Hand-over after the visit to the outdoor-gadget brand

They want a foldable GPS camera quadcopter to sell under their own name to hikers and families, with us making it under contract. It is a first "proper" drone: middle of the market, and cost matters a good deal. Plan on 100,000 a year.

What they asked for:

- Under 250 g ready to fly, battery included, so that buyers stay in the lightest registration class.
- 15 minutes of hover on a charge, and full thrust at least twice the weight.
- Folded, with its propellers on, it goes into their existing case: 370 x 100 x 70 mm inside. Unfolding takes no tools.
- Video of at least 1920 x 1080, sent to a phone and saved on a microSD card that can be changed in the field. The view moves from level to at least 70 degrees down. No more than a third of the rotors' shake in hover may reach the picture.
- It returns home by satellite, holds its place indoors too, and lights the ground when it lands at dusk.
- It lands itself on short grass at up to 0.5 m/s. Belly and lens stay 5 mm clear of flat ground.
- Children will handle it: 10 N sideways at a motor, against an open arm, must do no damage. It will also meet hedges at walking pace, 1.5 m/s.
- The battery comes out by hand, charges from a USB-C phone charger, and must pass the UN 38.3 transport tests.
- Dry weather, 0 to 40 °C.

We have our usual base: board assembly, plastics and rubber moulding, die casting, stamping, machining, painting, and outside suppliers for springs, fasteners, extrusions, converted films, motors and cells.

The designer's answer:

I start with the weight, because everything hangs on it. At 250 g the craft weighs 2.45 N, so each of four rotors lifts 0.61 N in hover and needs at least 1.23 N at full throttle. I take 1.5 N as the full thrust of one rotor, 6 N in all.

Hover time sets the rotor. At equal thrust the ideal power goes with one over the diameter. I settle on 142 mm rotors and a budget of 35 W. Fifteen minutes then take 35 x 0.25 = 8.75 Wh, and two 1,250 mAh cells at 7.4 V hold 9.25 Wh. With 100 mm rotors the same craft would ask for about 50 W and drain the cells flat in 11 minutes. The motors are bought 1405 outrunners of 2,200 rpm/V. That constant gives 4.3 mN m per ampere, so 3.7 A makes the 16 mN m peak without gears.

**Four 142 mm rotors in a 100 mm case**

Open, the motors stand 176 mm apart in front, 166 mm behind and about 163 mm from front to rear, which leaves about 21 mm between neighbouring rotor circles. Fixed arms can't enter the case at all. Arms laid beside the body also fail. The body is 47 mm wide, a pod has a radius of 10 mm, and a folded blade reaches 20 mm from the pod's centre: 47 + 2 x 30 = 107 mm.

So the front arms fold forward past the nose and the rear arms back past the tail, with hinged blades trailing on along the arms. That makes 333 x 84 x 61 mm. It is long, but the case is long too.

Both arms of a side turn on one pin in the shoulder, with the front arm's ring nearer the belly. Two pins and two springs thus serve four arms. The pin is 5 mm aluminium, cold-headed. At 0.5 cm³ each, a steel pair would add 5 g. Its keyed head stops it turning in the frame, and two flats stop the detent cams turning on it.

**Keeping an arm open**

One spring between two acetal cams presses both rings onto their seats. Its 1.3 mm wire, 8.2 mm mean diameter and 3.5 coils give 13 N/mm, and 4.4 mm of squeeze gives 57 N. A ring seats at a radius of 4 mm, so it stays down up to 228 N mm. Full thrust on the longer rear arm makes 1.5 x 116 = 174 N mm. The ramps stand at 40 degrees and a mean radius of 3.8 mm, so the detent holds 57 x 3.8 x 0.84 = 182 N mm before friction. I estimate 3 to 4 N at a rear motor to fold the arm, which a child can manage. An M2 screw in the pin's end closes each stack, so the top cover carries none of the spring's force.

The open stops are harder. Ten newtons at a front motor make 885 N mm, and the heel meets its stop about 8.4 mm from the pin: 105 N on a plastic pillar. The detent, which presses the heel the same way, adds up to 22 N. The rear arm is longer and its heel lies far from the frame's floor, so it gets a second stop on the top cover.

Wires run inside each arm, which makes it a channel of 1.1 mm walls. An open channel twists. With its cover cemented into both seams it is a tube, some seventy times stiffer in twist on the rear arm. Screws would leave the seams free to slip. The price is that the cover's end lies half over two of the motor's screws, so a failed motor or wire means a new arm. Arms are PC-ABS and covers ABS, which one solvent cement joins.

**A steady picture**

The camera is a bought 2048 x 1152 module. Bolted to the frame, it would take all of the rotors' shake. Full speed is 12,000 rpm, and hover at 41% of full thrust is about 7,700 rpm, or 128 Hz. I put camera, servo and cradle, about 13 g, on four hollow silicone balls of 0.45 N/mm. They swing at about 59 Hz and pass 0.27 of the shake at 128 Hz. A gimbal with two more axes would steady slow sway as well, but a craft at its weight limit can't carry two more drives. One servo tilts the camera from 0 to 80 degrees. Even 13 g sitting 10 mm off the axis needs only 1.3 mN m, and the servo is rated for 6.

**Power, boards and battery**

Four motors at 3.7 A draw 14.8 A. The cells, at 15 C, can give 18.7 A, and a slow 15 A fuse guards them. With the other boards the peak is about 15.6 A, which such a fuse carries for the short spells that the flight board allows. The motor board sits between the shoulders, where the arms' leads reach it through latching plugs with a loop for the fold. The flight board lies behind it. The video board lies under the belly with the card socket, two landing lamps and a downward camera that holds position indoors. The satellite module sits under the top cover with a clear view of the sky, ahead of the battery.

A bare soft pack in a bay would be lighter, but wouldn't stand pockets and children. The cells go into a welded, flame-retardant PC-ABS case that slides in from the tail on three hooks a side and latches with two tabs. It holds its own protection, power switch, USB-C socket and charger. At 0.8 A a full charge takes 1.6 hours or more. A thermistor stops charging outside 0 to 43 °C. The cells get 2 mm of foam-filled room to swell, and a bulkhead with a foam pad ahead of them for the hedge: 1.5 m/s stopped in 12 mm is about 10 g.

**Making and building it**

At 100,000 a year the shells, arms and legs are injection moulded. Shell walls are 1 mm, rising to 1.4 mm where the frame bears the hinges, with 0.7 degrees of draft on most walls and 3 degrees where mould halves shut on each other. The card slot and the arms' inner ledges are formed by such shut-offs, which saves slides. The arm covers' hooks do need slides. Blades are nylon, dampers are moulded in silicone, and pads are die-cut.

Each arm is finished first, with motor, lamp, cover and leg. The frame takes the flight board, motor board and camera cradle. Then come pins, front arms, cams and springs, rear arms and the pins' screws, and the arms are plugged in. The top cover, video board and belly cover close it, and propellers and battery go on last. A leg or a propeller comes off with two screws.

**Against the brief**

- Under 250 g: missed. The pieces come to about 247 g, of which 66 steel screws make 10 g, and I estimate at least another 8 g of wire, solder and small parts on the boards: 255 g. Cells of 1,500 mAh would add about 58 x 250 / 1,500 = 9.7 g, and cells below 1,250 mAh would cost the hover time. So at least 5 g must come out of the mouldings and bought units; where has to be worked out, and a complete craft must be weighed.
- Thrust: 6 N against 2.50 N at 255 g, if each rotor gives the 1.5 N I take; to be tested.
- 15 minutes: open. At 255 g the hover takes about 9.0 of the cells' 9.25 Wh, which leaves under 3% on a power I have only budgeted; to be flown. Cells can't be flown quite flat, so a lighter craft or a thriftier rotor has to bring the draw down. The 1,500 mAh cells would do by calculation, with about 9.5 of 11.1 Wh at 265 g, but the weight rules them out.
- Case: met, at 333 x 84 x 61 mm, propellers on. Unfolding needs no tools.
- Video and tilt: met, at 2048 x 1152 and 80 degrees. Picture on the phone: a 5 GHz Wi-Fi module is fitted, its link to be tested. Card: met, through a slot in the side. Shake: 0.27 calculated, to be tested.
- Return home, indoor hold and landing light: fitted, to be tested in flight.
- Ground clearance: met, 7.5 mm under the belly and 7.8 mm under the camera at its lowest.
- Landing: to be tested. Stopping 255 g from 0.5 m/s in 10 mm of grass takes 5.7 N. A rear foot stands 124 mm from its pin. Shared by four feet the force makes about 180 N mm there, within the 228 that the spring holds. All on one rear foot, it makes about 710 N mm and tips the ring off its seat for a moment. Whether ring, pin and screw bear that has to be worked out.
- 10 N at a motor: not met by calculation at the front stops. At 2.4 mm thick the front stop would begin to yield at about 9.5 N. It is 2.8 mm thick, and as its strength grows at least with its thickness, it holds 9.5 x 2.8 / 2.4 = 11 N, or 974 N mm at the pin. But push and detent together make up to 885 + 182 = 1,067 N mm, so the stop must be more than 3 mm thick. The rear arm's stop on the top cover would yield at just under 10 N with an outer wall of 1.5 mm; with 2 mm it holds about 10 x 2 / 1.5 = 13 N, at the risk of deeper sink marks. The arm, at its wire notch, I expect to yield at 11 to 12 N. The motor board is 29 mm wide, which keeps it 0.4 mm off the front stops. First articles get pushed against their stops.
- Hedges: not met by calculation if one front motor takes the whole blow, otherwise to be tested. Stopped in 12 mm, the craft pushes with 24 N. All on one front motor, 63 mm to the side of its pin, that makes about 1,500 N mm, more than the front stop holds. Its new size has to be worked out for this blow too.
- Battery: it comes out by hand and charges from USB-C. UN 38.3 is to be tested.
- 0 to 40 °C: to be tested. At lasting full thrust in still air I expect the motor and pack boards to run too hot, and I haven't worked out what the rotors' wash through the vents takes away. So the flight board cuts all four rotors back toward hover together when the motor board heats up or a draw above 11 A lasts, as one cut alone would tip the craft. Long climbs get slower, and the temperature and the time at which it cuts in have to be found by trial. On a 40 °C day charging stops once the cells warm by 3 °C, so the charger's heat has to be worked out, and its current lowered if need be.
- Cost: not costed; parts, moulds and assembly have to be priced before release.

Two more weak spots are my own trade-offs. Blades of either hand fit every hub, and a raised dot is the only mark against a mix-up. Swapped blades push down and flip the craft at take-off, so blades, hubs and motors of each hand must refuse the other's, at the cost of a second hub mould and motor bell. That is missed so far. Thicker posts on one hand's hubs would keep out the other's blades, but their own wide-bored blades would still slip over the thin posts. A key that works both ways and leaves the blades free to fold has to be worked out. The rear arms' stops have thick roots behind a visible face of the top cover, where sink marks may show.

The model that follows has neither the rotor fit, the thicker front stops nor the saving of the last 5 g, and I won't release it until all three are in.

design.py (build123d, millimetres) builds the pieces and their assembly, and ends with product, the parts list, where each made piece names the folder of its shop programs. Its other words: bodies: what moves as one, the first standing still; joins: how the copies of a body hold; joints: a tree, each at 0 in the pose drawn; stops: copies that meet at the end of a range; followers: pushed along until they touch; springs: their two ends; cables: drawn only; order: each copy with the way it comes from, and how far; show: about six seconds of the product at work; limbs: a latch, tab or flap that bends as part of its piece; yearly: how many are made in a year; spec: the ratings, loads, sizes and flows of such a product; drives: what moves each axis; tools: tool points with their payload; balances: it walks, flies, swims or balances. Part 1 of 3:

FILE: design.py
"""Folding GPS camera quadcopter, lying on its back: belly up (+z), nose to +x, its right side at +y."""

import math
from functools import cache

from build123d import *


ADD, CUT, KEEP = Mode.ADD, Mode.SUBTRACT, Mode.INTERSECT
SIDES = (1, -1)

# Mouldings and their screws
WALL, NOSE_WALL, FRAME_WALL, INSIDE_R = 1, 1.2, 1.4, 0.6  # the shells, the nose, the frame where it bears hinges and pack, and inside corners
DRAFT, LEAN = math.tan(math.radians(0.7)), math.tan(math.radians(3))  # of walls, and of faces where the mould's halves shut on each other
BOSS_D, PILOT_D, CLEAR_D, WELL_D, WELL_BOSS_D = 3.6, 1.35, 1.9, 3.8, 5.6  # pilots and bosses
SCREW_D, SCREW_L, PILOT_L = 1.7, 5, 6  # shanks
SMALL_SCREW_D, SMALL_SCREW_L, SMALL_PILOT_D, SMALL_CLEAR_D, SMALL_WELL_D = 1.4, 4, 1.1, 1.6, 3  # in the camera

# Levels of the body
Z_BELLY, Z_CHAMFER, Z_FORK, Z_SEAM = 53.5, 49.5, 49, 46
Z_FLOOR, Z_DECK, Z_FLANGE, Z_TOP_SEAM = 42.8, 34, 31, 19
X_TOP_REAR, X_BULKHEAD, X_FLANGE, X_FORK = -16, -9, 14.9, 29.1

# Half outlines from tail to nose: x, y and corner radius
SHOULDER_ROOT_R, RECESS_R = 0.3, 0.4
COVER_RIM = [(-104, 11, 1), (-100, 23.7, 4.5), (-11.5, 23.7, SHOULDER_ROOT_R), (-8.3, 32.4, 2.5), (12.3, 32.4, 2.5), (16, 22.2, SHOULDER_ROOT_R), (29, 22.2, 0.4)]
COVER_TOP = [(-99.3, 10.4, 1), (-96.4, 19.8, 1.5), (-8.6, 19.8, SHOULDER_ROOT_R), (-5.6, 28.3, 3.5), (9.6, 28.3, 3), (13.2, 18.3, SHOULDER_ROOT_R), (25.4, 18.3, 3)]
PLATE = [(-98.2, 10.3, 0.6), (-95.6, 18.7, 0.6), (12, 18.7, 0.4), (12.8, 16.8, 0.4), (24.4, 16.8, 2.6)]
TAIL = [*COVER_RIM[:2], (X_BULKHEAD, 23.7, 0)]
TAIL_TAPER = 1.4
SHOULDER = [(-11.9, 22.5, 0), *COVER_RIM[3:5], (14.7, 20.5, 0)]
SHOULDER_TRAY = [(-13, 21.9, 0), (-10.4, 21.9, 0.3), (-7.2, 30.9, 1.3), (11.1, 30.9, 1.3), (13.3, 20.7, 0.3), (X_FORK, 20.7, 0.5)]
BEAM_Y, BEAM_T = 21.25, 1.3
FORK = [(8, 22.1, 0), (69.2, 22.1, 9)]
FORK_ARC_X, FORK_ARC_R = 52.6, 16.7
FLANGE = [(X_FLANGE - 0.4, 31.5, 0), (60.7, 31.5, 4), (69.7, 22.5, 3)]
FLANGE_FLARE = 0.6
WINDOW = [(37.4, 14.4, 4.5), (80, 14.4, 0)]
CROWN = [  # the top cover from its rim to its crown
    (Z_TOP_SEAM, [(-16, 22.2, 1.5), (-9.6, 22.2, 1), (-6.4, 32.1, 5), (60.9, 32.1, 4.6), (70.3, 22.7, 3.6)]),
    (14, [(-15.8, 21.8, 1.6), (-9.4, 21.9, 1.2), (-5.4, 30, 6), (55.5, 29.2, 7), (67, 18.5, 5)]),
    (11.6, [(-15.6, 21, 1.8), (-9.1, 21.2, 1.5), (-4.4, 28.2, 6.4), (42, 24.2, 9), (57, 13.5, 6)]),
    (8, [(-15.3, 19.4, 2), (-8.6, 20, 2), (-2.5, 24.6, 7), (29, 20.6, 10), (42, 11, 6)]),
    (3, [(-13.6, 13.4, 3), (-6, 14.2, 4), (1, 16.8, 9), (24.5, 15, 9), (33, 8.4, 5)]),
    (0, [(-6, 6.5, 3), (0, 7.2, 5), (6, 8.4, 10), (21, 8, 7), (26.5, 4.6, 3.5)]),
]
CROWN_INSETS = [(Z_TOP_SEAM, WALL), (14.65, WALL), (12.45, 0.95), (8.75, 0.9), (3.9, 0.65), (WALL, 0.2)]
Z_WINDOW_WALL, X_WINDOW_STEP = 16.7, 65.2
HORN = [(12, [(60, 14), (66.8, 14), (66.8, 20), (60, 24)]), (Z_TOP_SEAM, [(58, 14.4), (71, 14.4), (71, 28.7), (58, 28.7)]),
        (24.5, [(58, 14.4), (71.4, 14.4), (71.4, 30.4), (58, 30.4)]), (27, [(58, 14.4), (71.1, 14.4), (71.1, 28.4), (58, 28.4)])]
HORN_Y = 21.1  # its inner face, at the seam
EYE_Y, EYE_Z, EYE_D, EYE_DEPTH = 26.2, 22.6, 3.4, 2.4


def pairs(*places):
    """Each place and its image on the other side."""
    return [(x, side * y) for x, y in places for side in SIDES]


COVER_SCREWS, Z_COVER_SEAT = pairs((9.2, 28), (20, 19.2)), 50.4
TAIL_SCREWS, Z_TAIL_SEAT = pairs((-93, 11)), 36
FLANGE_SCREWS, Z_FLANGE_SEAT = pairs((19.7, 27.6), (57.6, 27.6)), 29.3
DECK_SCREWS = pairs((-13.3, 17.3))
DECK_WINDOWS = [(-84.5, 8, 13), (-71.5, 13.5, 27), (-56, 13.5, 26), (-40.5, 13.5, 27), (-25, 12, 13)]  # middle, length and width
CARD_X, CARD_SLOT_W, CARD_SLOT_Y, Z_CARD_SLOT = -37, 12.4, -21.4, 47.4
Z_CARD_LIP, CARD_LIP_T = 49, 1.1

# Belly plate
Z_PLATE, PLATE_T, RIB_H, RIB_W, RIB_PITCH, RIB_COUNT = 51, 1, 1.2, 0.9, 3.5, 10
VENT_L, VENT_W, VENT_ROWS = 5, 1.3, ((-85, -62.5, -37), (-74, -48.5, -26))
LAMP_X, LAMP_Y, LAMP_D, BEZEL_W = -14.1, 8.6, 7.7, 11.8
FLOW_RING_D, FLOW_LENS_D = 9.8, 4.4
GATE_FLAT = 0.3  # a flat on the rims of bezel and ring sinks the gate's mark
ROSETTES, ROSETTE_D, ROSETTE_INNER_D, MESH_PITCH, MESH_COUNT = pairs((14.1, 9.9)), 11.4, 8.8, 1, 7
SCALLOPS, SCALLOP_D = COVER_SCREWS[2:], 6.6
PLATE_PEGS, PEG_D, PEG_L, PLATE_GATE, PLATE_GATE_D = [(-95.8, 0), (21.8, 0)], 2, 1.4, (-55.5, 0), 2.4

# Arms: u runs out from the fold axis, v is away from the body when folded
FOLD_X, FOLD_Y = 2, 25
ARM_INNER, ARM_OUTER, ARM_WALL, ARM_DRAFT, ARM_COVER_T = -2.2, 7.9, 1.1, 0.025, 1.1
RING_D, RING_BORE, RING_FLOOR, SPIGOT_D = 13, 10, 1.5, 8.4
HEEL_R, HEEL_W, STOP_R, Z_STOP = 9.8, 3, (7.2, 10), 27.5
BUTTRESS = [(-4, 3, 0), (-7.5, -0.7, 2), (-9.8, -1, 0.6), (-8, -7.5, 1.8), (0, -5, 0)]  # the open rear arm's u and v, and corner radius
BUTTRESS_CORE = [(-5.6, -2, INSIDE_R), (-6.9, -4, 1), (-6.3, -5.7, INSIDE_R), (-2.6, -4.6, INSIDE_R)]
Z_BUTTRESS, BUTTRESS_LEAD, BUTTRESS_ROOT_R = 25, (0.6, 1), 0.9
NOTCH_U, NOTCH_DEPTH, SILL_W = (7, 10.8), 5.8, 3
SLEEVE_U, SLEEVE_V, SLEEVE_DROP, SLEEVE_D, SLEEVE_L = 22.5, 3, 3.9, 3.6, 6
CLIP_U, CLIP_L, CLIP_V, CLIP_T, CLIP_PLAY = (16, 45, 74), 2.2, (5, 6.55), 1.1, 0.15
FRONT = dict(name="Front", length=88.5, heading=47, fold=47.5, root=42.5, face=39, ring=(32.4, 42.5), seat=44.5, flare=(14, 12),
             keel=[(-8, 32.4), (12, 32.4), (88.5, 31.4)])
REAR = dict(name="Rear", length=116, heading=149, fold=31.8, root=32.1, face=32.1, ring=(21.5, 32.1), seat=18, flare=(12, 6),
            keel=[(-8, 23), (12.5, 23), (15, 19), (116, 22.5)])
ARMS = {"Front": FRONT, "Rear": REAR}
POD_R, POD_FOOT_R, Z_POD, POD_PAD, SKIRT_H, SKIRT_U = 10.3, 9.9, 18, 1.7, 4, -4
LEG_SCREW_V, KEY_U, KEY_AF = 4.5, -6.2, 3
Z_FEET, CAP_T, TIP_H, LEG_SEAT = 61, 1.5, 4, 0.1
LEG_TOP = (5.7, 9.8, 6.5)  # the flat's place, the outer radius and half the width
TIP_TOP = (6.5, 9.7, 6)
LEG_HOLLOW = (3.7, 9.2, 7.6), (6.7, 8.8, 4.6)  # at its foot and at its top
LIGHT_U, LIGHT_W, LIGHT_L, LIGHT_DROP = 7.4, 4, 17, 8

# Fold hinge and its detent, packed with grease
PIN_D, PIN_FLATS, PIN_PLAY, FLATS_PLAY, PIN_HEAD_D, PIN_HEAD_W, PIN_HEAD_H = 5, 3.2, 0.1, 0.2, 9, 5.4, 2
Z_PIN, PIN_L, PIN_FLATS_L = REAR["seat"], Z_SEAM - REAR["seat"], 22.5
FOLD_SCREW_D, FOLD_SCREW_L, FOLD_FLANGE_D, FOLD_THREAD_L, TAP_RUN_OUT = 2, 8, 8, 9, 1.5
CAM_D, CAM_T, CAM_PILOT_D, CAM_PILOT_H, CAM_GATE_R = 9.8, 1.5, 6.7, 3.5, 4.45
LOBES, LOBE_H, LOBE_SPAN, LOBE_LAND, LOBE_R = 4, 1.4, 27, 2, (2.9, 4.7)  # ramps of 40 degrees, which outlast half the fold and the cam's lash on its pin
SPRING_WIRE, SPRING_D, SPRING_COILS, SPRING_FREE = 1.3, 9.5, 3.5, 15.6  # 57 N as fitted: it keeps a ring on its seat up to 230 N mm, and full thrust makes 175

# Motor 1405 and rotor
BELL_D, MOTOR_H, MOTOR_PCD, MOTOR_BASE_T, MOTOR_LEAD_U, MOTOR_SCREW_D = 18, 11.5, 12, 2.4, -5.8, 1.6
MOTOR_SCREWS = [(a * MOTOR_PCD / math.sqrt(8), b * MOTOR_PCD / math.sqrt(8)) for a in SIDES for b in SIDES]
BLADE_PIVOT, BLADE_ROOT_D, BLADE_ROOT_T, BLADE_PLAY, HUB_POST_D, HUB_T = 6.5, 6.8, 2.2, 0.15, 3.6, 1.5
BLADE = [  # station, leading edge, trailing edge, rise of the leading edge, thickness
    (2.2, 2.2, -2.2, 0.2, 1.7), (5, 2.9, -3.1, 0.6, 1.55), (9, 4.6, -5.3, 2.1, 1.35), (15, 6.3, -8, 3.8, 1.2), (24, 6.9, -9.8, 4.4, 1.1), (35, 6.6, -10, 3.7, 1),
    (46, 5.7, -8.7, 2.6, 0.95), (54.5, 4.6, -6.7, 1.7, 0.9), (59.5, 3.8, -5.2, 1.2, 0.85), (62.3, 3.1, -4.1, 0.9, 0.75), (63.8, 2.1, -2.9, 0.6, 0.6), (64.5, 0.6, -1.3, 0.25, 0.4)]
AEROFOIL = [(0.03, 0.42), (0.12, 0.8), (0.32, 1), (0.6, 0.88), (0.85, 0.54), (1, 0)]  # share of the chord, and of the swell between edge and crest
BLADE_EDGE, BLADE_CAMBER, BLADE_CONE, BLADE_SWING = 0.35, 0.035, 3, (-130, 128)
SHAFT_D, STUB_L, HUB_PILOT_D = 2, 1.8, 4
DOT_D, DOT_H, BLADE_DOT, ARM_DOT = 2, 0.4, 15, (18, 3)  # a raised dot on the top of the B blades and of the arms that take them

# Camera
TILT_X, TILT_Z, TILT_RANGE = 52.5, 33.5, 80
CAMERA_W, CAMERA_H, CAMERA_R, CAMERA_WALL = 20.6, 17, 1.6, 1.1
X_CAMERA_BACK, X_CAMERA_SEAM, X_CAMERA_FRONT, X_CAMERA_FACE = -11.8, -4.2, 14.5, 18.5  # from the tilt axis
CAMERA_FINS, CAMERA_FIN_PITCH, LENS_D = 10, 1.8, 8
SERVO_L, SERVO_T, SERVO_Y, SERVO_NOSE, SERVO_BOSS_D, SPLINE_D, SPLINE_FLAT = 12.6, 6.2, (-8.8, 3.6), 3.1, 5, 3, 1.1
SENSOR_BOARD_W, SENSOR_BOARD_H, X_SENSOR_BOARD = 11, 13, 5
CAMERA_SCREWS, X_CAMERA_SEAT = [(side * 7.65, -5.8) for side in SIDES], X_CAMERA_SEAM - WALL  # y and z
CHEEK_Y, CHEEK_T, CHEEK_R, X_CRADLE, Z_CRADLE = 12.6, 1.25, 11, 38, 18
BUSH_Y, BUSH_D, JOURNAL_D, JOURNAL_L, BUSH_BORE, BUSH_SLIT = 15.3, 6.5, 5.4, 3.2, 3.2, 1.3
BUSH_FLANGE_D, BUSH_FLANGE_T, BUSH_LUG, BUSH_LUG_W = 8.5, 1, 6, 3.6
DAMPERS, Z_EARS, EAR_R = pairs((43, 22.3), (61.5, 22.3)), 20, 3.7
DAMPER_D, DAMPER_WALL, DAMPER_NECK, DAMPER_HEAD, DAMPER_BALL_H, DAMPER_PEG_D = 6.8, 0.5, 5, 6.2, 5.8, 2.4

# Boards
BOARD_T, THIN_BOARD_T, BOARD_HOLE = 1, 0.8, 2
MOTOR_BOARD, MOTOR_BOARD_HOLES, Z_MOTOR_BOARD = [(-13.5, 14.5, 1.5), (32, 14.5, 1.5)], pairs((6, 11), (28.5, 11)), 31.6
FLIGHT_BOARD, FLIGHT_BOARD_HOLES, Z_FLIGHT_BOARD = [(-86, 13.5, 1.5), (-26, 13.5, 1.5)], pairs((-82.5, 10), (-29.5, 10)), 39.4
VIDEO_BOARD = [(-70, 14, 1.5), (-62, 14, 1), (-60.5, 18.7, 1.5), (-55.5, 18.7, 1.5), (-54, 14, 1), (12, 14, 1.5)]
VIDEO_BOARD_LEFT = [*VIDEO_BOARD[:4], (-54, 16, 1), (-46.5, 16, 1), (-45.5, 22.15, 1), (-28, 22.15, 1), (-26.5, 14, 1), VIDEO_BOARD[-1]]  # with a tongue for the card's socket
VIDEO_BOARD_HOLES, Z_VIDEO_BOARD = pairs((-58, 16), (9, 11.5)), 46.6
PACK_BOARD = [(-64.6, 11, 1), (-31.5, 11, 1), (-29, 13.7, 1), (-20.4, 13.7, 1), (-20.4, 6.8, 1), (-27, 6.8, 1)]
PACK_BOARD_HOLES, Z_PACK_BOARD = [(-47, 0), (-58.5, -8.3)], 12.1
Z_PACK_PARTS = Z_PACK_BOARD - THIN_BOARD_T  # the side of both boards in the pack that bears their parts
USB_X, USB_W, USB_T, USB_H = -70.3, 8.94, 3.26, 6.5  # a USB-C receptacle's shell
CHARGE_BOARD, CHARGE_BOARD_HOLES = [(-84.8, 11, 3), (-65.3, 11, 1)], pairs((USB_X, 8.3))
LINK_X, LINK_Y = (-66.6, -63.3), [-5 - 1.6 * k for k in range(4)]  # the wire links from the charge board to the pack board
GPS_PAD, GPS_PAD_T = [(-7, 6.5, 1), (7, 6.5, 1)], 2.4  # foam tape between the roof and the GPS module
GPS_X, GPS_W, GPS_H, Z_GPS, GPS_CORNER = 16, 18, 6.5, WALL + GPS_PAD_T, 3.5
PLUG_X, PLUG_W, PLUG_H, PLUG_PITCH = (-15.5, -9), 10, 5.6, 5
ARM_SOCKET_X, ARM_SOCKET_Y, ARM_SOCKET, ARM_PLUG, ARM_PITCH = {"Front": 17.2, "Rear": -4.9}, 10.6, (14, 7, 7), (10.6, 3.6, 8), 2
VIDEO_MODULE, VIDEO_MODULE_H, FLOW_CAMERA_W = (-50, -26, -3.5, 13.5), 3, 6.6
CARD_SOCKET_W, CARD_SOCKET_L, CARD_SOCKET_H, CARD_MOUTH_Y, CARD_PROUD = 13.85, 15.95, 1.68, -21.6, 1.6

# Pack
CELL_L, CELL_W, CELL_T, CELL_SWELL, X_CELLS = 62, 30, 6.7, 2, -58.1
Z_LID = 32.8
PACK_R = 2.4
PACK = [(z, [(tail, side, PACK_R), (nose, side, PACK_R)]) for z, tail, nose, side in ((Z_LID, -92, -16.4, 16.5), (13, -91.1, -16.7, 16.25), (4.8, -85.5, -17.1, 11.5))]
PACK_INSETS = [(Z_LID, WALL), (13.25, WALL), (PACK[-1][0] + WALL, 0.85)]
FACET_R, FACET_HEADING, FACET_SLOPE = 79, 75, 38  # the tail's top corners are bevelled under the rear rotors, from this far off their axes
RAIL_Y, RAIL_LEAD, HOOK_X, HOOK_L, HOOK_REACH, HOOK_LEAD, SLIDE_PLAY = 19.6, 11, (-26, -45, -64), 7, 2.2, 0.5, 0.2
LATCH_ROOT, LATCH_CATCH, LATCH_END, LATCH_H, LATCH_T, LATCH_BEND, BARB = -77, -90, -96.5, 10, 1.8, 4.6, 0.9
BUTTON_X, BUTTON_D, SWITCH_H, SWITCH_TRAVEL, BUTTON_GAP = -38, 7, 2, 0.25, 0.35
GAUGE_X, GAUGE_PITCH, GAUGE_D = -53, 3, 1.6
CELL_PAD, CELL_PAD_T = [(-88.5, 14.3, 2), (-27.5, 14.3, 2)], 0.25
CELL_RIB_X, CELL_RIB_Y, CELL_RIB_T = [-84 + 9 * k for k in range(6)], 11.5, 1.1
CUSHION, CUSHION_T = [(-85, 12, 2), (-31, 12, 2)], 3
NOSE_PAD, NOSE_PAD_T = [(-6.2, 6.3, 1), (6.2, 6.3, 1)], 1.5


# Sketches and features that the pieces share

def both(half, left=None):
    """The whole outline of which half is the +y side; the other side is its image, or that of left."""
    return [(x, -y, r) for x, y, r in left or half] + half[::-1]


def box_corners(x0, x1, y0, y1, r=0):
    (x0, x1), (y0, y1) = sorted((x0, x1)), sorted((y0, y1))
    return [(x0, y0, r), (x1, y0, r), (x1, y1, r), (x0, y1, r)]


def outline(corners, level=0.0, inset=0.0, plane=Plane.XY):
    """A polygon with rounded corners (x, y, radius), drawn inward by inset, at a level above the plane."""
    corners = [(*c, 0)[:3] for c in corners]
    if sum(a[0] * b[1] - a[1] * b[0] for a, b in zip(corners, corners[1:] + corners[:1])) < 0:
        corners = corners[::-1]
    spots, bends = [Vector(x, y, level) for x, y, _ in corners], []
    for k, spot in enumerate(spots):
        before, after = (spot - spots[k - 1]).normalized(), (spots[(k + 1) % len(spots)] - spot).normalized()
        turn = math.atan2(before.cross(after).Z, before.dot(after))
        inward = Vector(0, 0, 1).cross((before + after).normalized())
        spot, way = spot + inward * (inset / math.cos(turn / 2)), math.copysign(1, turn)
        radius = corners[k][2] and max(corners[k][2] - way * inset, 0.2)
        reach = radius * math.tan(abs(turn) / 2)
        bends.append((spot - before * reach, spot + inward * (way * radius * (1 / math.cos(turn / 2) - 1)), spot + after * reach, radius))
    edges = []
    for (start, middle, end, radius), following in zip(bends, bends[1:] + bends[:1]):
        if radius:
            edges.append(Edge.make_three_point_arc(start, middle, end))
        edges.append(Edge.make_line(end, following[0]))
    return plane * Face(Wire(edges))


def block(corners, z0, z1, mode=ADD, inset=0.0, draft=DRAFT, plane=Plane.XY):
    """The outline at z0, drawn to z1 and narrowing by the draft on its way."""
    if draft:
        loft([outline(corners, z0, inset, plane), outline(corners, z1, inset + draft * abs(z1 - z0), plane)], ruled=True, mode=mode)
    else:
        extrude(outline(corners, z0, inset, plane), z1 - z0, dir=plane.z_dir, mode=mode)


def across(corners, y0, y1, mode=ADD):
    """A side profile (x, z), drawn from y0 to y1."""
    block(corners, -y0, -y1, mode, draft=0, plane=Plane.XZ)


def footed(middle, thickness, foot, top):
    """The profile of a rib that stands on a floor, with rounded roots."""
    half = [(thickness / 2 + INSIDE_R + 0.1, foot - 0.1, 0), (thickness / 2 + INSIDE_R + 0.1, foot, 0), (thickness / 2, foot, INSIDE_R), (thickness / 2, top, 0)]
    return [(middle + side * reach, z, r) for side in SIDES for reach, z, r in half[::side]]


def posts(places, z0, z1, d, mode=ADD, draft=DRAFT, plane=Plane.XY):
    """Bosses or holes from z0 to z1, d across at z1 and wider by the draft at z0."""
    height, way, seat = abs(z1 - z0), math.copysign(1, z1 - z0), (Align.CENTER, Align.CENTER, Align.MIN)
    with Locations(*[Plane(plane.from_local_coords((x, y, z0)), x_dir=plane.x_dir, z_dir=plane.z_dir * way) for x, y in places]):
        if draft:
            Cone(d / 2 + draft * height, d / 2, height, align=seat, mode=mode)
        else:
            Cylinder(d / 2, height, align=seat, mode=mode)


def holes(places, z0, z1, d, plane=Plane.XY):
    posts(places, z0, z1, d, CUT, 0, plane)


def rounds(places, z0, z1, d, plane=Plane.XY):
    posts(places, z0, z1, d, ADD, 0, plane)


def pilots(places, mouth, end):
    """Holes for thread-forming screws, with a lead-in."""
    posts(places, mouth, end, PILOT_D - 2 * DRAFT * abs(end - mouth) + 0.02, CUT)
    posts(places, mouth, mouth + math.copysign(0.3, end - mouth), PILOT_D - 0.1, CUT, 1)


def lead_in(places, mouth, way, d, size=0.3):
    """The chamfer at the mouth of a bore that runs up (way 1) or down from there."""
    posts(places, mouth, mouth + way * size, d, CUT, 1)


def spigots(places, z0, z1, d, size=0.3):
    """Posts with a chamfer at their end, z1."""
    neck = z1 - math.copysign(size, z1 - z0)
    posts(places, z0, neck, d)
    posts(places, neck, z1, d - 2 * size, draft=1)


def hexagon(x, y, across_flats):
    return [(x + across_flats / math.sqrt(3) * math.cos(k * math.pi / 3), y + across_flats / math.sqrt(3) * math.sin(k * math.pi / 3)) for k in range(6)]


def turned(corners, mode=ADD):
    """A profile (radius, z), revolved about z."""
    revolve(outline(corners, plane=Plane.XZ), Axis.Z, mode=mode)


AXIS = [(0, 0)]
CABLE_WINDOW = box_corners(-14.3, -4.7, -9.3, 9.3, 1.8)
PLUG_NOTCH = box_corners(-18.3, -15, -PLUG_PITCH / 2 - 1.3, PLUG_PITCH / 2 + 1.3)
FOLDS = pairs((FOLD_X, FOLD_Y))


def hand(arm, side):
    """1 where the arm's v is to the left of its u, -1 on the mirrored arms."""
    return side if arm is FRONT else -side


def arm_place(arm, side):
    return Pos(FOLD_X, side * FOLD_Y) * Rot(0, 0, side * arm["heading"])


def pod_place(arm, side):
    return arm_place(arm, side) * Pos(arm["length"], hand(arm, side) * ARM_INNER)


def on_arm(arm, side, u, v, z=0.0):
    return tuple((arm_place(arm, side) * Pos(u, hand(arm, side) * v, z)).position)


def square(x, y, side, r=0):
    return box_corners(x - side / 2, x + side / 2, y - side / 2, y + side / 2, r)


def two_flats(z, d, across_flats):
    """A round with a flat on either side, at the level z."""
    x, y = math.sqrt(d ** 2 - across_flats ** 2) / 2, across_flats / 2
    return Face(Wire([edge for way in SIDES for edge in (Edge.make_three_point_arc((way * x, -way * y, z), (way * d / 2, 0, z), (way * x, way * y, z)),
                                                         Edge.make_line((way * x, way * y, z), (-way * x, way * y, z)))]))


def stop_pillar(side):
    # Part of a ring round the fold axis: the heel of each open arm bears on one of its ends
    axis, far, flanks = [(FOLD_X, side * FOLD_Y)], 2 * STOP_R[1], []
    for arm, run in ((FRONT, (-HEEL_W, -far)), (REAR, (-far, -HEEL_W))):
        flanks += [on_arm(arm, side, u, DRAFT * (Z_FLOOR - arm["ring"][1]) - HEEL_W / 2 - 0.02)[:2] for u in run]
    with BuildPart() as pillar:
        posts(axis, Z_FLOOR, Z_STOP, 2 * STOP_R[1])
        block(flanks, Z_FLOOR, Z_STOP, KEEP)
        posts(axis, Z_STOP, Z_FLOOR, 2 * STOP_R[0], CUT)
    return pillar.part


def dotted(part, x, y, z):
    """The piece with a raised dot on its top, whose surface lies at z there."""
    with BuildPart() as marked:
        add(part)
        posts([(x, y)], z + DOT_H, z - DOT_H, DOT_D, draft=0.1)
    return marked.part


# Belly

@cache
def belly_body(inset):
    """The belly cover as one solid, less inset on every face but its open side."""
    rim, top = (both([(x, y, r if r == SHOULDER_ROOT_R else max(r, 2 * inset)) for x, y, r in half]) for half in (COVER_RIM, COVER_TOP))
    with BuildPart() as body:
        loft([outline(rim, Z_SEAM - inset, inset * 0.98), outline(rim, Z_CHAMFER - 0.6 * inset, inset + 0.06), outline(top, Z_BELLY - inset, 0.6 * inset)], ruled=True)
    return body.part


def plate_rim():
    """The wall round the plate's recess, as one solid."""
    with BuildPart() as rim:
        block(both(PLATE), Z_BELLY, Z_PLATE - PLATE_T, inset=-WALL - 0.1, draft=0.04)
    return rim.part


def belly_room():
    """The belly cover's hollow, with its corners rounded."""
    with BuildPart() as room:
        add(belly_body(WALL))
        fillet(room.edges().filter_by_position(Axis.Z, Z_CHAMFER - WALL, Z_CHAMFER), INSIDE_R)
        add(plate_rim(), mode=CUT)
        fillet([edge for edge in room.edges() if edge.center().Z > Z_PLATE and edge.center().X < X_TOP_REAR], RECESS_R)
    return room.part


def plate_room():
    with BuildPart() as room:
        block(both(PLATE), Z_BELLY + 1, Z_PLATE, inset=-0.05)
        fillet(room.edges().group_by(Axis.Z)[0], RECESS_R)
        posts(SCALLOPS, Z_PLATE, Z_BELLY + 1, SCALLOP_D, CUT)
    return room.part


def make_belly_cover():
    lip, behind = CARD_SLOT_Y + CARD_LIP_T, -PLATE[1][1] - WALL / 2
    with BuildPart() as cover:
        posts(COVER_SCREWS, Z_BELLY, Z_COVER_SEAT - WALL, WELL_BOSS_D)
        add(belly_body(WALL / 2), mode=KEEP)
        posts(TAIL_SCREWS, Z_PLATE, Z_TAIL_SEAT + WALL, BOSS_D)
        add(belly_body(0) - belly_room())
        add(plate_room(), mode=CUT)
        for window in ([(-93, 7, 1.5), (-89.5, 9, 1), (-89.5, 16.9, 2), (LAMP_X - 8.5, 16.9, 2)], [(LAMP_X - 6, 16.9, 2), (10, 16.9, 2), (19, 11, 2)]):
            block(both(window), Z_PLATE + 1, Z_CHAMFER, CUT, draft=0)
        holes(PLATE_PEGS, Z_PLATE, Z_CHAMFER, PEG_D + 0.1)
        posts(COVER_SCREWS, Z_BELLY + 1, Z_COVER_SEAT, WELL_D, CUT)
        holes(COVER_SCREWS, Z_COVER_SEAT, Z_SEAM, CLEAR_D)
        pilots(TAIL_SCREWS, Z_TAIL_SEAT + WALL, Z_TAIL_SEAT + WALL + PILOT_L)
        # A lip that leads the card down into its socket and shuts the gap above it
        block([(CARD_SLOT_Y - 0.05, Z_PLATE), (CARD_SLOT_Y - 0.05, Z_CARD_LIP + 0.7), (lip - 0.4, Z_CARD_LIP), (lip, Z_CARD_LIP), (lip, Z_PLATE - PLATE_T), (behind, Z_PLATE - PLATE_T),
               (behind, Z_PLATE + 1.3), (lip, Z_PLATE + 1.3)], CARD_X - CARD_SLOT_W / 2, CARD_X + CARD_SLOT_W / 2, draft=0, plane=Plane.YZ)
        add(card_slot(), mode=CUT)
    return cover.part


def card_slot():
    """The opening for a microSD card, 11 x 1."""
    with BuildPart() as slot:
        block(box_corners(CARD_X - CARD_SLOT_W / 2, CARD_X + CARD_SLOT_W / 2, CARD_SLOT_Y - 5, CARD_SLOT_Y, 0.4), Z_BELLY, Z_CARD_SLOT,
              inset=LEAN * (Z_CHAMFER - Z_BELLY), draft=LEAN)
    return slot.part


def make_belly_plate():
    face, rows = Z_PLATE + PLATE_T, [(k - (RIB_COUNT - 1) / 2) * RIB_PITCH for k in range(RIB_COUNT)]
    edge, bezel = rows[-1], (2 * LAMP_Y + BEZEL_W, BEZEL_W)
    with BuildPart() as plate:
        extrude(outline(both(PLATE), Z_PLATE, 0.1), PLATE_T)
        chamfer(plate.edges().group_by(Axis.Z)[0], RECESS_R / 2)
        with BuildSketch(Plane.XY.offset(face)):
            with Locations(*[(-37, y) for y in rows[1:-1]]):
                Rectangle(130, RIB_W)
            for side in SIDES:
                for path in ([(-99, edge), (LAMP_X - 6.3, edge), (LAMP_X - 3.3, edge - 3)], [(LAMP_X + 3.3, edge - 3), (LAMP_X + 6.3, edge), (8, edge), (11, edge - 3)]):
                    add(outline([(x, side * (y + RIB_W / 2)) for x, y in path] + [(x, side * (y - RIB_W / 2 - (y < edge) * 0.4)) for x, y in path[::-1]]))
            add(outline(both(PLATE), 0, 0.1), mode=KEEP)
            with Locations((LAMP_X, 0)):
                SlotOverall(bezel[0] + 2 * RIB_W + 0.2, bezel[1] + 2 * RIB_W + 0.2, 90)
                SlotOverall(bezel[0] + 0.2, bezel[1] + 0.2, 90, mode=CUT)
            Circle(FLOW_RING_D / 2 + RIB_W + 0.1)
            Circle(FLOW_RING_D / 2 + 0.1, mode=CUT)
            with Locations(*ROSETTES):
                Circle(ROSETTE_D / 2)
                Circle(ROSETTE_D / 2 - RIB_W, mode=CUT)
        extrude(amount=RIB_H)
        rounds(ROSETTES, face, face + 0.5, ROSETTE_D - RIB_W)
        rounds(ROSETTES, face, face + 0.9, ROSETTE_INNER_D)
        holes(ROSETTES, face + 0.5, face + 1, ROSETTE_INNER_D - 1.6)
        with BuildSketch(Plane.XY.offset(face + 0.5)):
            steps = [(k - (MESH_COUNT - 1) / 2) * MESH_PITCH for k in range(MESH_COUNT)]
            with Locations(*[(x + a, y + b) for x, y in ROSETTES for a in steps for b in steps if math.hypot(a, b) < 3.2]):
                Rectangle(0.55, 0.55)
        extrude(amount=-0.25, mode=CUT)
        with BuildSketch(Plane.XY.offset(Z_PLATE)):
            with Locations(*[(x, y) for k, y in enumerate(rows) for x in VENT_ROWS[k % 2]]):
                Rectangle(VENT_L, VENT_W)
        extrude(amount=PLATE_T + RIB_H, mode=CUT)
        holes(pairs((LAMP_X, LAMP_Y)), Z_PLATE, face, LAMP_D)
        holes(AXIS, Z_PLATE, face, FLOW_LENS_D + 1)
        holes(SCALLOPS, Z_PLATE, face, SCALLOP_D + 0.3)
        rounds(PLATE_PEGS, Z_PLATE, Z_PLATE - PEG_L, PEG_D)
        posts([PLATE_GATE], Z_PLATE, Z_PLATE - PEG_L, PLATE_GATE_D, draft=LEAN)  # the stump of the sprue
    return plate.part


def gate_flat(rim):
    block(box_corners(-rim, rim, rim - GATE_FLAT, rim + 1), 0, RIB_H, CUT, draft=0)


def make_lamp_bezel():
    with BuildPart() as bezel:
        with BuildSketch():
            SlotOverall(2 * LAMP_Y + BEZEL_W, BEZEL_W, 90)
            with Locations(*pairs((0, LAMP_Y))):
                Circle(LAMP_D / 2, mode=CUT)
        extrude(amount=RIB_H)
        gate_flat(LAMP_Y + BEZEL_W / 2)
    return bezel.part


def make_lamp_lens():
    with BuildPart() as lens:
        turned([(0, -1), (LAMP_D / 2 + 1, -1), (LAMP_D / 2 + 1, 0), (LAMP_D / 2 - 0.1, 0), (2.2, 0.9, 5), (0, 0.9)])
    return lens.part


def make_reflector():
    # The white funnel between a lamp and its lens
    with BuildPart() as reflector:
        turned([(1.6, -1.4), (LAMP_D / 2 + 1, -1.4), (LAMP_D / 2 + 1, 0), (LAMP_D / 2, 0), (1.6, -0.5)])
    return reflector.part


def make_flow_ring():
    with BuildPart() as ring:
        turned([(FLOW_LENS_D / 2 + 0.2, 0), (FLOW_RING_D / 2, 0), (FLOW_RING_D / 2, RIB_H), (FLOW_LENS_D / 2 + 0.3, RIB_H)])
        gate_flat(FLOW_RING_D / 2)
    return ring.part


# Frame

def flange_rear(z):
    """The leaning plane in which flange and fork end, toward the hinges."""
    return X_FLANGE + LEAN * ((Z_FLOOR + Z_FLANGE) / 2 - z)


@cache
def nose_body(inset, step):
    """Fork and flange as one solid, less inset; step is its level behind the fork."""
    top, front = Z_FORK - inset, FORK_ARC_X + FORK_ARC_R - inset
    with BuildPart() as nose:
        block(both(FORK), Z_FLANGE - 3, Z_FORK + 1, inset=inset - 0.35, draft=0.017)
        across([(7, Z_FLANGE - 3), (front, Z_FLANGE - 3), (front, top, FORK_ARC_R - inset), (X_FORK + inset + 0.1, top), (X_FORK + inset, step), (7, step)], -30, 30, KEEP)
        loft([outline(both(FLANGE), Z_TOP_SEAM - inset, inset - FLANGE_FLARE * (1 + inset / 12)), outline(both(FLANGE), Z_FLANGE - inset, inset)], ruled=True)
    return nose.part


def nose_room():
    """The nose's hollow, which leaves a wall round the camera's window; it is rounded under fork, floor and flange."""
    with BuildPart() as room:
        add(nose_body(NOSE_WALL, Z_FLOOR))
        block(both(WINDOW), Z_TOP_SEAM - 2, Z_FORK + 2, CUT, inset=-NOSE_WALL - 0.4, draft=-DRAFT)
        fork, floor, flange = (room.edges().filter_by_position(Axis.Z, z - 0.01, z + 0.01) for z in (Z_FORK - NOSE_WALL, Z_FLOOR, Z_FLANGE - NOSE_WALL))
        fillet([*fork, *(edge for edge in floor if abs(edge.center().Y) > FORK[0][1] - 2), *(edge for edge in flange if abs(edge.center().Y) > FLANGE[0][1] - 2)], INSIDE_R)
    return room.part


@cache
def tail_room(share):
    """The tail's tub and the tray under the belly cover: their outside at share 0, their inside at 1."""
    inset, plan = share * WALL, both([(x, y, max(r, TAIL_TAPER + 2 * WALL)) for x, y, r in TAIL])
    with BuildPart() as room:
        loft([outline(plan, Z_DECK + inset, TAIL_TAPER + inset), outline(plan, Z_SEAM + 1, inset)], ruled=True)
        fillet(room.edges().group_by(Axis.Z)[0], INSIDE_R)
        block(both(SHOULDER_TRAY), Z_FLOOR + share * FRAME_WALL, Z_SEAM + 1, inset=(share - 1) * FRAME_WALL, draft=0)
    return room.part


def cradle_gap():
    """The side profile of the room in which the cradle floats."""
    gap = CHEEK_R + 1.3
    return [(35, Z_TOP_SEAM - 1), (TILT_X + gap + 0.4, Z_TOP_SEAM - 1), (TILT_X + gap - 0.1, TILT_Z + gap, gap), (35, TILT_Z + gap)]


def hook_windows():
    return [box_corners(x - HOOK_L / 2, x + HOOK_L / 2, side * (RAIL_Y + SLIDE_PLAY - HOOK_REACH - 0.3), side * (RAIL_Y + SLIDE_PLAY)) for x in HOOK_X for side in SIDES]


def make_frame():
    floor, deck, leg, lip = Z_FLOOR + FRAME_WALL, Z_DECK + WALL, RAIL_Y + SLIDE_PLAY, Z_LID - SLIDE_PLAY
    with BuildPart() as frame:
        # Nose: fork and flange, hollow from the top side, and open round the cradle
        add(nose_body(0, Z_SEAM))
        block(both(WINDOW), Z_FORK + 2, Z_TOP_SEAM - 2, CUT, draft=-DRAFT)
        add(nose_room(), mode=CUT)
        for side in SIDES:
            block(box_corners(X_FLANGE - 0.2, X_FLANGE + 2.1, side * 20.5, side * 31.3), Z_FLANGE - 0.5, Z_TOP_SEAM)
        across([(0, Z_FORK), (0, Z_TOP_SEAM - 1), *((flange_rear(z), z) for z in (Z_TOP_SEAM - 1, Z_FORK))], -40, 40, CUT)
        block(box_corners(0, X_FLANGE + 2.5, -21, 21), Z_FLOOR, Z_TOP_SEAM - 1, CUT, draft=-DRAFT)
        across(cradle_gap(), -17, 17, CUT)
        # Tail, shoulders, and the wall that the pack meets
        loft([outline(both(TAIL), Z_DECK, TAIL_TAPER), outline(both(TAIL), Z_SEAM)], ruled=True)
        block(both(SHOULDER), Z_SEAM, Z_FLOOR, draft=0.03)
        add(tail_room(1), mode=CUT)
        for side in SIDES:
            wall = [(X_TOP_REAR, 19.2), (X_TOP_REAR + 1.6, 19.2), (X_TOP_REAR + 1.6, 20.65), (-10.5, 20.65), (-10.5, 22.25), (X_TOP_REAR, 22.25, 1.5)]
            block([(x, side * y, *r) for x, y, *r in wall], Z_DECK, Z_TOP_SEAM)
            block(box_corners(X_TOP_REAR - 0.3, X_TOP_REAR + 1.3, side * 6.5, side * 15.5), Z_DECK, Z_TOP_SEAM)
        # Hooks, guide ribs and catches for the pack
        for side in SIDES:
            for x in HOOK_X:
                block(box_corners(x - HOOK_L / 2, x + HOOK_L / 2, side * leg, side * (leg + FRAME_WALL)), Z_DECK, lip - FRAME_WALL, draft=0)
                across([(x - HOOK_L / 2, lip - FRAME_WALL), (x + HOOK_L / 2, lip - FRAME_WALL), (x + HOOK_L / 2, lip), (x - HOOK_L / 2 + 2, lip), (x - HOOK_L / 2, lip - HOOK_LEAD)],
                       side * (leg - HOOK_REACH), side * leg)
            guide = [(LATCH_CATCH + 4.5, leg + 0.6), (LATCH_CATCH + 8.5, leg), (HOOK_X[0], leg), (HOOK_X[0], leg + FRAME_WALL), (LATCH_CATCH + 4.5, leg + FRAME_WALL)]
            block([(x, side * y) for x, y in guide], Z_DECK, lip, draft=0)
            block(box_corners(LATCH_CATCH - SLIDE_PLAY - 3, LATCH_CATCH - SLIDE_PLAY, side * leg, side * (leg + 1.55)), Z_DECK, lip - WALL, draft=0)
        for window in hook_windows():
            block(window, Z_DECK, deck, CUT, draft=0)
        # Fold seats, each under a pocket that keys the pin's head
        posts(FOLDS, floor, Z_SEAM + PIN_HEAD_H, SPIGOT_D + 2.8)
        across(footed(FOLD_X, FRAME_WALL, floor, Z_SEAM), -31, 31)
        for (x, y), side in zip(FOLDS, SIDES):
            block(box_corners(x - 11.5, x + 11, y - 0.7, y + 0.7), floor, Z_SEAM, draft=0)
            block(box_corners(x - 2.5, x + 2.5, side * 29.5, side * 31), floor, Z_SEAM, draft=0)
        for side in SIDES:  # the side walls run on as beams, which stiffen the shoulders
            block(box_corners(SHOULDER_TRAY[1][0] - 0.1, SHOULDER_TRAY[4][0] + 0.4, side * (BEAM_Y - BEAM_T / 2), side * (BEAM_Y + BEAM_T / 2)), floor, Z_SEAM + PIN_HEAD_H)
            block(footed(side * BEAM_Y, BEAM_T, floor, Z_SEAM - 1), X_BULKHEAD, SHOULDER_TRAY[4][0], draft=0, plane=Plane.YZ)
        posts(FOLDS, Z_FLOOR, FRONT["seat"], SPIGOT_D + 0.3, CUT)
        lead_in(FOLDS, Z_FLOOR, 1, SPIGOT_D + 0.3)
        holes(FOLDS, Z_FLOOR, Z_SEAM, PIN_D + PIN_PLAY / 2)
        pocket = [two_flats(z, PIN_HEAD_D + more, PIN_HEAD_W + more) for z, more in ((Z_SEAM, PIN_PLAY), (Z_SEAM + PIN_HEAD_H - 0.3, PIN_PLAY), (Z_SEAM + PIN_HEAD_H, PIN_PLAY + 0.5))]
        for x, y in FOLDS:
            loft([Pos(x, y) * section for section in pocket], ruled=True, mode=CUT)
        # The arms' stops, each ribbed to a boss of the motor board
        for (x, y), side in zip(MOTOR_BOARD_HOLES, SIDES):
            add(stop_pillar(side))
            block(box_corners(x - 0.7, x + 0.7, y, side * (FOLD_Y - STOP_R[0] - 0.8)), Z_FLOOR, Z_MOTOR_BOARD + 1.6)
        # Bosses of the covers
        posts(COVER_SCREWS, floor, Z_COVER_SEAT - WALL, BOSS_D)
        pilots(COVER_SCREWS, Z_COVER_SEAT - WALL, Z_FLOOR)
        for side in SIDES:
            block(box_corners(X_FLANGE + 1, X_FORK - 3, side * 20.95, side * 23), Z_SEAM, Z_FORK, CUT, draft=0)
        posts(TAIL_SCREWS, deck, Z_TAIL_SEAT + WALL, WELL_BOSS_D)
        posts(TAIL_SCREWS, Z_DECK, Z_TAIL_SEAT, WELL_D, CUT)
        holes(TAIL_SCREWS + DECK_SCREWS, Z_DECK, Z_TAIL_SEAT + WALL, CLEAR_D)
        posts(FLANGE_SCREWS, Z_FLANGE - NOSE_WALL, Z_FLANGE_SEAT - WALL, WELL_BOSS_D)
        posts(FLANGE_SCREWS, Z_FLANGE, Z_FLANGE_SEAT, WELL_D, CUT)
        holes(FLANGE_SCREWS, Z_FLANGE_SEAT, Z_FLANGE_SEAT - WALL, CLEAR_D)
        # Bosses of the boards, and the dampers' pegs
        posts(MOTOR_BOARD_HOLES, Z_FLOOR, Z_MOTOR_BOARD, BOSS_D)
        pilots(MOTOR_BOARD_HOLES, Z_MOTOR_BOARD, Z_MOTOR_BOARD + PILOT_L)
        posts(FLIGHT_BOARD_HOLES, deck, Z_FLIGHT_BOARD, BOSS_D)
        pilots(FLIGHT_BOARD_HOLES, Z_FLIGHT_BOARD, Z_DECK)
        posts(VIDEO_BOARD_HOLES[:2], deck, Z_VIDEO_BOARD, BOSS_D)
        posts(VIDEO_BOARD_HOLES[2:], floor, Z_VIDEO_BOARD, BOSS_D)
        pilots(VIDEO_BOARD_HOLES[:2], Z_VIDEO_BOARD, Z_VIDEO_BOARD - PILOT_L)
        posts(VIDEO_BOARD_HOLES[2:], Z_FLOOR, Z_FLOOR - 1, BOSS_D)
        pilots(VIDEO_BOARD_HOLES[2:], Z_VIDEO_BOARD, Z_FLOOR - 1)
        spigots(DAMPERS, Z_FLANGE - NOSE_WALL, Z_EARS + WALL + DAMPER_BALL_H - DAMPER_WALL, DAMPER_PEG_D, 0.5)
        # Cable ways and air holes
        block(CABLE_WINDOW, Z_SEAM, deck, CUT, draft=LEAN)
        block(box_corners(16, 26, -13, 13, 2), floor, Z_FLOOR, CUT, draft=0)
        block(box_corners(5, 13.5, -7.5, 7.5, 2), floor, Z_FLOOR, CUT, draft=0)
        for x, long, wide in DECK_WINDOWS:
            block(box_corners(x - long / 2, x + long / 2, -wide / 2, wide / 2, 2), deck, Z_DECK, CUT, draft=0)
    return frame.part

# Top cover

@cache
def crown_body(share):
    """The top cover as one solid: its outside at share 0, its inside at 1."""
    with BuildPart() as crown:
        loft([outline(both(half), z + share * (inner - z), share * inset) for (z, half), (inner, inset) in zip(CROWN, CROWN_INSETS)])
    return crown.part


@cache
def horn_body():
    """The right horn, which fills the corner ahead of the flange."""
    with BuildPart() as horn:
        loft([outline([(x, y, 1) for x, y in corners], z) for z, corners in HORN], ruled=True)
        block(both(FLANGE), Z_TOP_SEAM, Z_FLANGE, CUT, inset=-FLANGE_FLARE - 0.1, draft=-DRAFT)
        block(box_corners(66, 73, 10, HORN_Y), Z_TOP_SEAM - 3, Z_FLANGE, CUT, inset=3 * LEAN, draft=-LEAN)
        add(crown_body(0.5), mode=CUT)
    return max(horn.solids(), key=lambda solid: solid.volume)


def window_wall(thickness):
    """The fork's opening as a plug, wider by that thickness; its top stays clear of the cradle."""
    with BuildPart() as plug:
        block(both(WINDOW), -1, Z_TOP_SEAM + 1, inset=-0.35 - thickness)
        across([(30, -1), (90, -1), (90, Z_TOP_SEAM), (X_WINDOW_STEP + 0.6, Z_TOP_SEAM), (X_WINDOW_STEP, Z_WINDOW_WALL), (30, Z_WINDOW_WALL)], -20, 20, KEEP)
    return plug.part


def crown_room():
    """The top cover's hollow, rounded at the foot of the wall round the camera."""
    with BuildPart() as room:
        add(crown_body(1))
        add(window_wall(WALL), mode=CUT)
        fillet([edge for edge in room.edges(Select.NEW) if edge.geom_type == GeomType.BSPLINE and edge.center().Z < Z_WINDOW_WALL - 1], INSIDE_R)
    return room.part


def buttress(side, foot, socket):
    # A cored stop on the hinge's socket: it bears the open rear arm's heel next to the ring's journal, and its lead-in eases the heel aside as the cover goes on
    plan, core = ([(*on_arm(REAR, side, u, v)[:2], r) for u, v, r in corners] for corners in (BUTTRESS, BUTTRESS_CORE))
    face, (wide, deep), lean = -HEEL_W / 2, BUTTRESS_LEAD, DRAFT * (Z_BUTTRESS - socket)
    heel_room = [(face - wide, Z_BUTTRESS, 0), (face, Z_BUTTRESS - deep, 0), (face + lean, socket, BUTTRESS_ROOT_R), (HEEL_R, socket, 0), (HEEL_R, Z_BUTTRESS, 0)]
    with BuildPart() as ring_room:
        turned([(0, socket), (STOP_R[0] - lean, socket, BUTTRESS_ROOT_R), (STOP_R[0], Z_BUTTRESS), (0, Z_BUTTRESS)])
    with BuildPart() as stop:
        block(plan, Z_BUTTRESS, foot, draft=-DRAFT)
        block(core, Z_BUTTRESS, foot, CUT)
        add(Pos(FOLD_X, side * FOLD_Y) * ring_room.part, mode=CUT)
        block([(hand(REAR, side) * v, z, r) for v, z, r in heel_room], 0, -2 * HEEL_R, CUT, draft=0, plane=Plane(arm_place(REAR, side) * Plane.YZ.location))
    return stop.part


def make_top_cover():
    socket, bore, pocket, low = REAR["ring"][0] - 0.3, SPIGOT_D + 0.2, GPS_W / 2 + 0.15, 2
    with BuildPart(mode=Mode.PRIVATE) as outside:
        block(box_corners(-30, 90, -40, 40), -2, Z_TOP_SEAM, draft=0)
        add(crown_body(0.5), mode=CUT)
    with BuildPart() as cover:
        # Sockets that steady the far ends of the fold hinges
        posts(FOLDS, low, socket, bore + 2 * WALL)
        add([buttress(side, low, socket) for side in SIDES])
        posts(FOLDS, socket, low, bore - 2 * DRAFT * (socket - low), CUT)
        lead_in(FOLDS, socket, -1, bore - 0.02, 0.5)
        # Four corners that locate the GPS module, and the screw bosses
        block(square(GPS_X, 0, 2 * (pocket + WALL) + 0.4, 1.4), 0.3, Z_GPS + 2.5)
        block(square(GPS_X, 0, 2 * pocket, 0.3), 0, Z_GPS + 3, CUT, draft=-DRAFT)
        for long, wide in ((GPS_W, pocket - GPS_CORNER), (pocket - GPS_CORNER, GPS_W)):
            block(box_corners(GPS_X - long, GPS_X + long, -wide, wide), Z_GPS + 3, 0, CUT)
        posts(FLANGE_SCREWS, low, Z_FLANGE_SEAT - WALL, BOSS_D)
        pilots(FLANGE_SCREWS, Z_FLANGE_SEAT - WALL, Z_FLANGE_SEAT - WALL - PILOT_L)
        posts(DECK_SCREWS, low, Z_DECK, BOSS_D - 0.1)
        pilots(DECK_SCREWS, Z_DECK, Z_DECK - PILOT_L)
        # The shell, forked over the camera
        add(outside.part, mode=CUT)
        add(crown_body(0) - crown_room())
        # Horns, each with a blind eye
        add([horn_body(), horn_body().mirror(Plane.XZ)])
        block(both(WINDOW), -1, Z_TOP_SEAM + 1, CUT, inset=-0.35)
        posts([(side * EYE_Y, EYE_Z) for side in SIDES], 72, 71.3 - EYE_DEPTH, EYE_D - 1.6, CUT, draft=0.33, plane=Plane.YZ)
    return cover.part


# Arms

def arm_plan(arm):
    end, (flare, radius) = arm["length"], arm["flare"]
    return [(-3, ARM_INNER, 0), (end - flare, ARM_INNER, radius), (end - 5.5, ARM_INNER - flare + 5.5, 0), (end - 1, ARM_INNER - 4, 0),
            (end - 1, ARM_OUTER, 0), (2.5, ARM_OUTER, 5), (-3, 4.5, 0)]


def arm_top(arm, drop=0.0):
    """The line of the arm's open face, from root to pod."""
    end = arm["length"]
    line = [(-15, arm["root"]), (8, arm["root"]), (end - 12, arm["face"]), (end + 15, arm["face"])]
    return [(u, z - drop) for u, z in (line if arm["root"] != arm["face"] else line[::3])]


def beam_body(arm, inset):
    """The arm between ring and pod as one solid, less inset at its sides and keel."""
    keel = [(u + inset * 0.5 * (k == 1) + inset * 0.6 * (k == 2), z + inset) for k, (u, z) in enumerate(arm["keel"])]
    with BuildPart() as beam:
        block(arm_plan(arm), arm["root"] + 1, Z_POD, inset=inset - ARM_DRAFT * (arm["root"] + 1 - arm["face"]), draft=ARM_DRAFT)
        across([*keel, (keel[-1][0], 50), (keel[0][0], 50)], -20, 20, KEEP)
        run = [face for face in beam.faces() if face.normal_at().Z < -0.9]
        long_edges = [edge for edge in max(run, key=lambda face: face.area).edges() if edge.length > 40]
        fillet(long_edges, max(1.8 - inset, 0.5))
    return beam.part


def lobes(z, way, turn, d):
    """The ramps of a face cam, d across, standing on the level z; they rise evenly with the angle."""
    steps = ((-LOBE_SPAN, 0), (-LOBE_LAND, LOBE_H), (LOBE_LAND, LOBE_H), (LOBE_SPAN, 0))
    with BuildPart(mode=Mode.PRIVATE) as lobe:
        loft([Rot(0, 0, angle) * outline(box_corners(LOBE_R[0], d / 2 + 0.3, z - way * 0.3, z + way * rise), plane=Plane.XZ) for angle, rise in steps], ruled=True)
        posts(AXIS, z - 2, z + 2, d, KEEP, 0)
    with PolarLocations(0, LOBES, turn):
        add(lobe.part)


def ring_floor(arm):
    return arm["ring"][1] - RING_FLOOR if arm is FRONT else arm["ring"][0] + RING_FLOOR


def cam_gap(arm):
    """From the ring's floor to the cam's face, with the ramps resting on each other at either end of the fold."""
    return 2 * LOBE_H - LOBE_H * (arm["fold"] / 2 - 2 * LOBE_LAND) / (LOBE_SPAN - LOBE_LAND)


def channel_room(arm, inset):
    """The wire channel, which ends short of the ring."""
    with BuildPart() as room:
        add(beam_body(arm, inset))
        block(box_corners(-10, 4.5 + inset - ARM_WALL, -20, 20), 10, 50, CUT, draft=DRAFT)
        posts(AXIS, 10, arm["root"] + 2, RING_D + 2 * (inset - ARM_WALL), CUT)
    return room.part


def wire_notch(arm):
    top, floor, round_ = arm["root"] + 1, arm["root"] - NOTCH_DEPTH, 1.8
    flare = LEAN * (top - floor)
    return [(NOTCH_U[0] - flare, top), (NOTCH_U[0], floor, round_), (NOTCH_U[1], floor, round_), (NOTCH_U[1] + flare, top)]


def cover_fall(arm):
    return (arm["root"] - arm["face"]) / (arm["length"] - 20)


def clips(arm):
    """Where along the arm the cover is hooked, and the level of its underside there."""
    return [(u, arm["root"] - cover_fall(arm) * (u - 8) - ARM_COVER_T) for u in CLIP_U if u < arm["length"] - 25]


def clip_window(u, z):
    with BuildPart() as window:
        loft([outline(box_corners(u - CLIP_L - LEAN * drop, u + LEAN * drop, CLIP_V[0] - LEAN * drop, CLIP_V[1] + DRAFT * drop), z - CLIP_T - drop)
              for drop in (0, z - Z_POD)], ruled=True)
    return window.part


def channel_ribs(arm):
    # The sill and the doubled wall that make up for the wires' notch, the saddle of the leads' sleeve, and the ribs on either wall that the cover rests on
    middle, seat, sill, doubled = arm["root"] - SLEEVE_DROP, SLEEVE_D / 2 + 0.03, ARM_INNER + SILL_W, ARM_OUTER - 2 * ARM_WALL
    with BuildPart() as rib:
        block([(RING_BORE / 2 + 0.5, -10), (RING_BORE / 2 + 0.5, sill), (NOTCH_U[1], sill, 3), (NOTCH_U[1] + 2 * SILL_W, ARM_INNER), (NOTCH_U[1] + 2 * SILL_W, -10)],
              arm["root"] - NOTCH_DEPTH - 0.1, Z_POD, draft=-DRAFT)
        block([(3, 15), (3, doubled), (NOTCH_U[1] - 1, doubled, 3), (NOTCH_U[1] + 5, ARM_OUTER), (NOTCH_U[1] + 5, 15)], arm["root"] - ARM_COVER_T - 0.2, Z_POD, draft=-DRAFT)
        block(box_corners(SLEEVE_U - 0.6, SLEEVE_U + 0.6, SLEEVE_V - seat - 0.5, SLEEVE_V + seat + 0.5), middle - 1, Z_POD, draft=-DRAFT)
        for u, z in clips(arm):
            block(box_corners(u - CLIP_L - 0.8, u + 0.8, CLIP_V[1], 15), z - 0.1, Z_POD, draft=-DRAFT)
            block(box_corners(u - WALL, u, -10, ARM_INNER + ARM_WALL + 0.8), z, Z_POD, draft=-DRAFT)
        add(beam_body(arm, ARM_WALL / 2), mode=KEEP)
        block(box_corners(SLEEVE_V - seat, SLEEVE_V + seat, middle - seat, middle + 4, seat - 0.01), SLEEVE_U - 1, SLEEVE_U + 1, CUT, draft=0, plane=Plane.YZ)
    return rib.part


def make_sleeve():
    """Heat-shrink tube round an arm's leads, along z."""
    with BuildPart() as sleeve:
        Cylinder(SLEEVE_D / 2, SLEEVE_L)
        Hole(SLEEVE_D / 2 - 0.25)
    return sleeve.part


def cover_plan(arm):
    end, (flare, radius) = arm["length"], arm["flare"]
    return [(6.3, ARM_INNER, 0), (end - flare, ARM_INNER, radius), (end - 5.2, ARM_INNER - flare + 5.2, 0), (end - 2.3, ARM_INNER - 2.6, 0), (end - 1.4, ARM_INNER, 3),
            (end - 2.3, ARM_INNER + 2.6, 0), (end - 3.4, ARM_INNER + 6, 0), (end - 3.4, ARM_OUTER, 0), (6.3, ARM_OUTER, 0)]


def pod_room(face, taper):
    radius, floor = POD_FOOT_R - WALL, Z_POD + WALL
    with BuildPart() as room:
        turned([(0, floor), (radius, floor, INSIDE_R), (radius + taper * (face - floor), face), (0, face)])
    return room.part
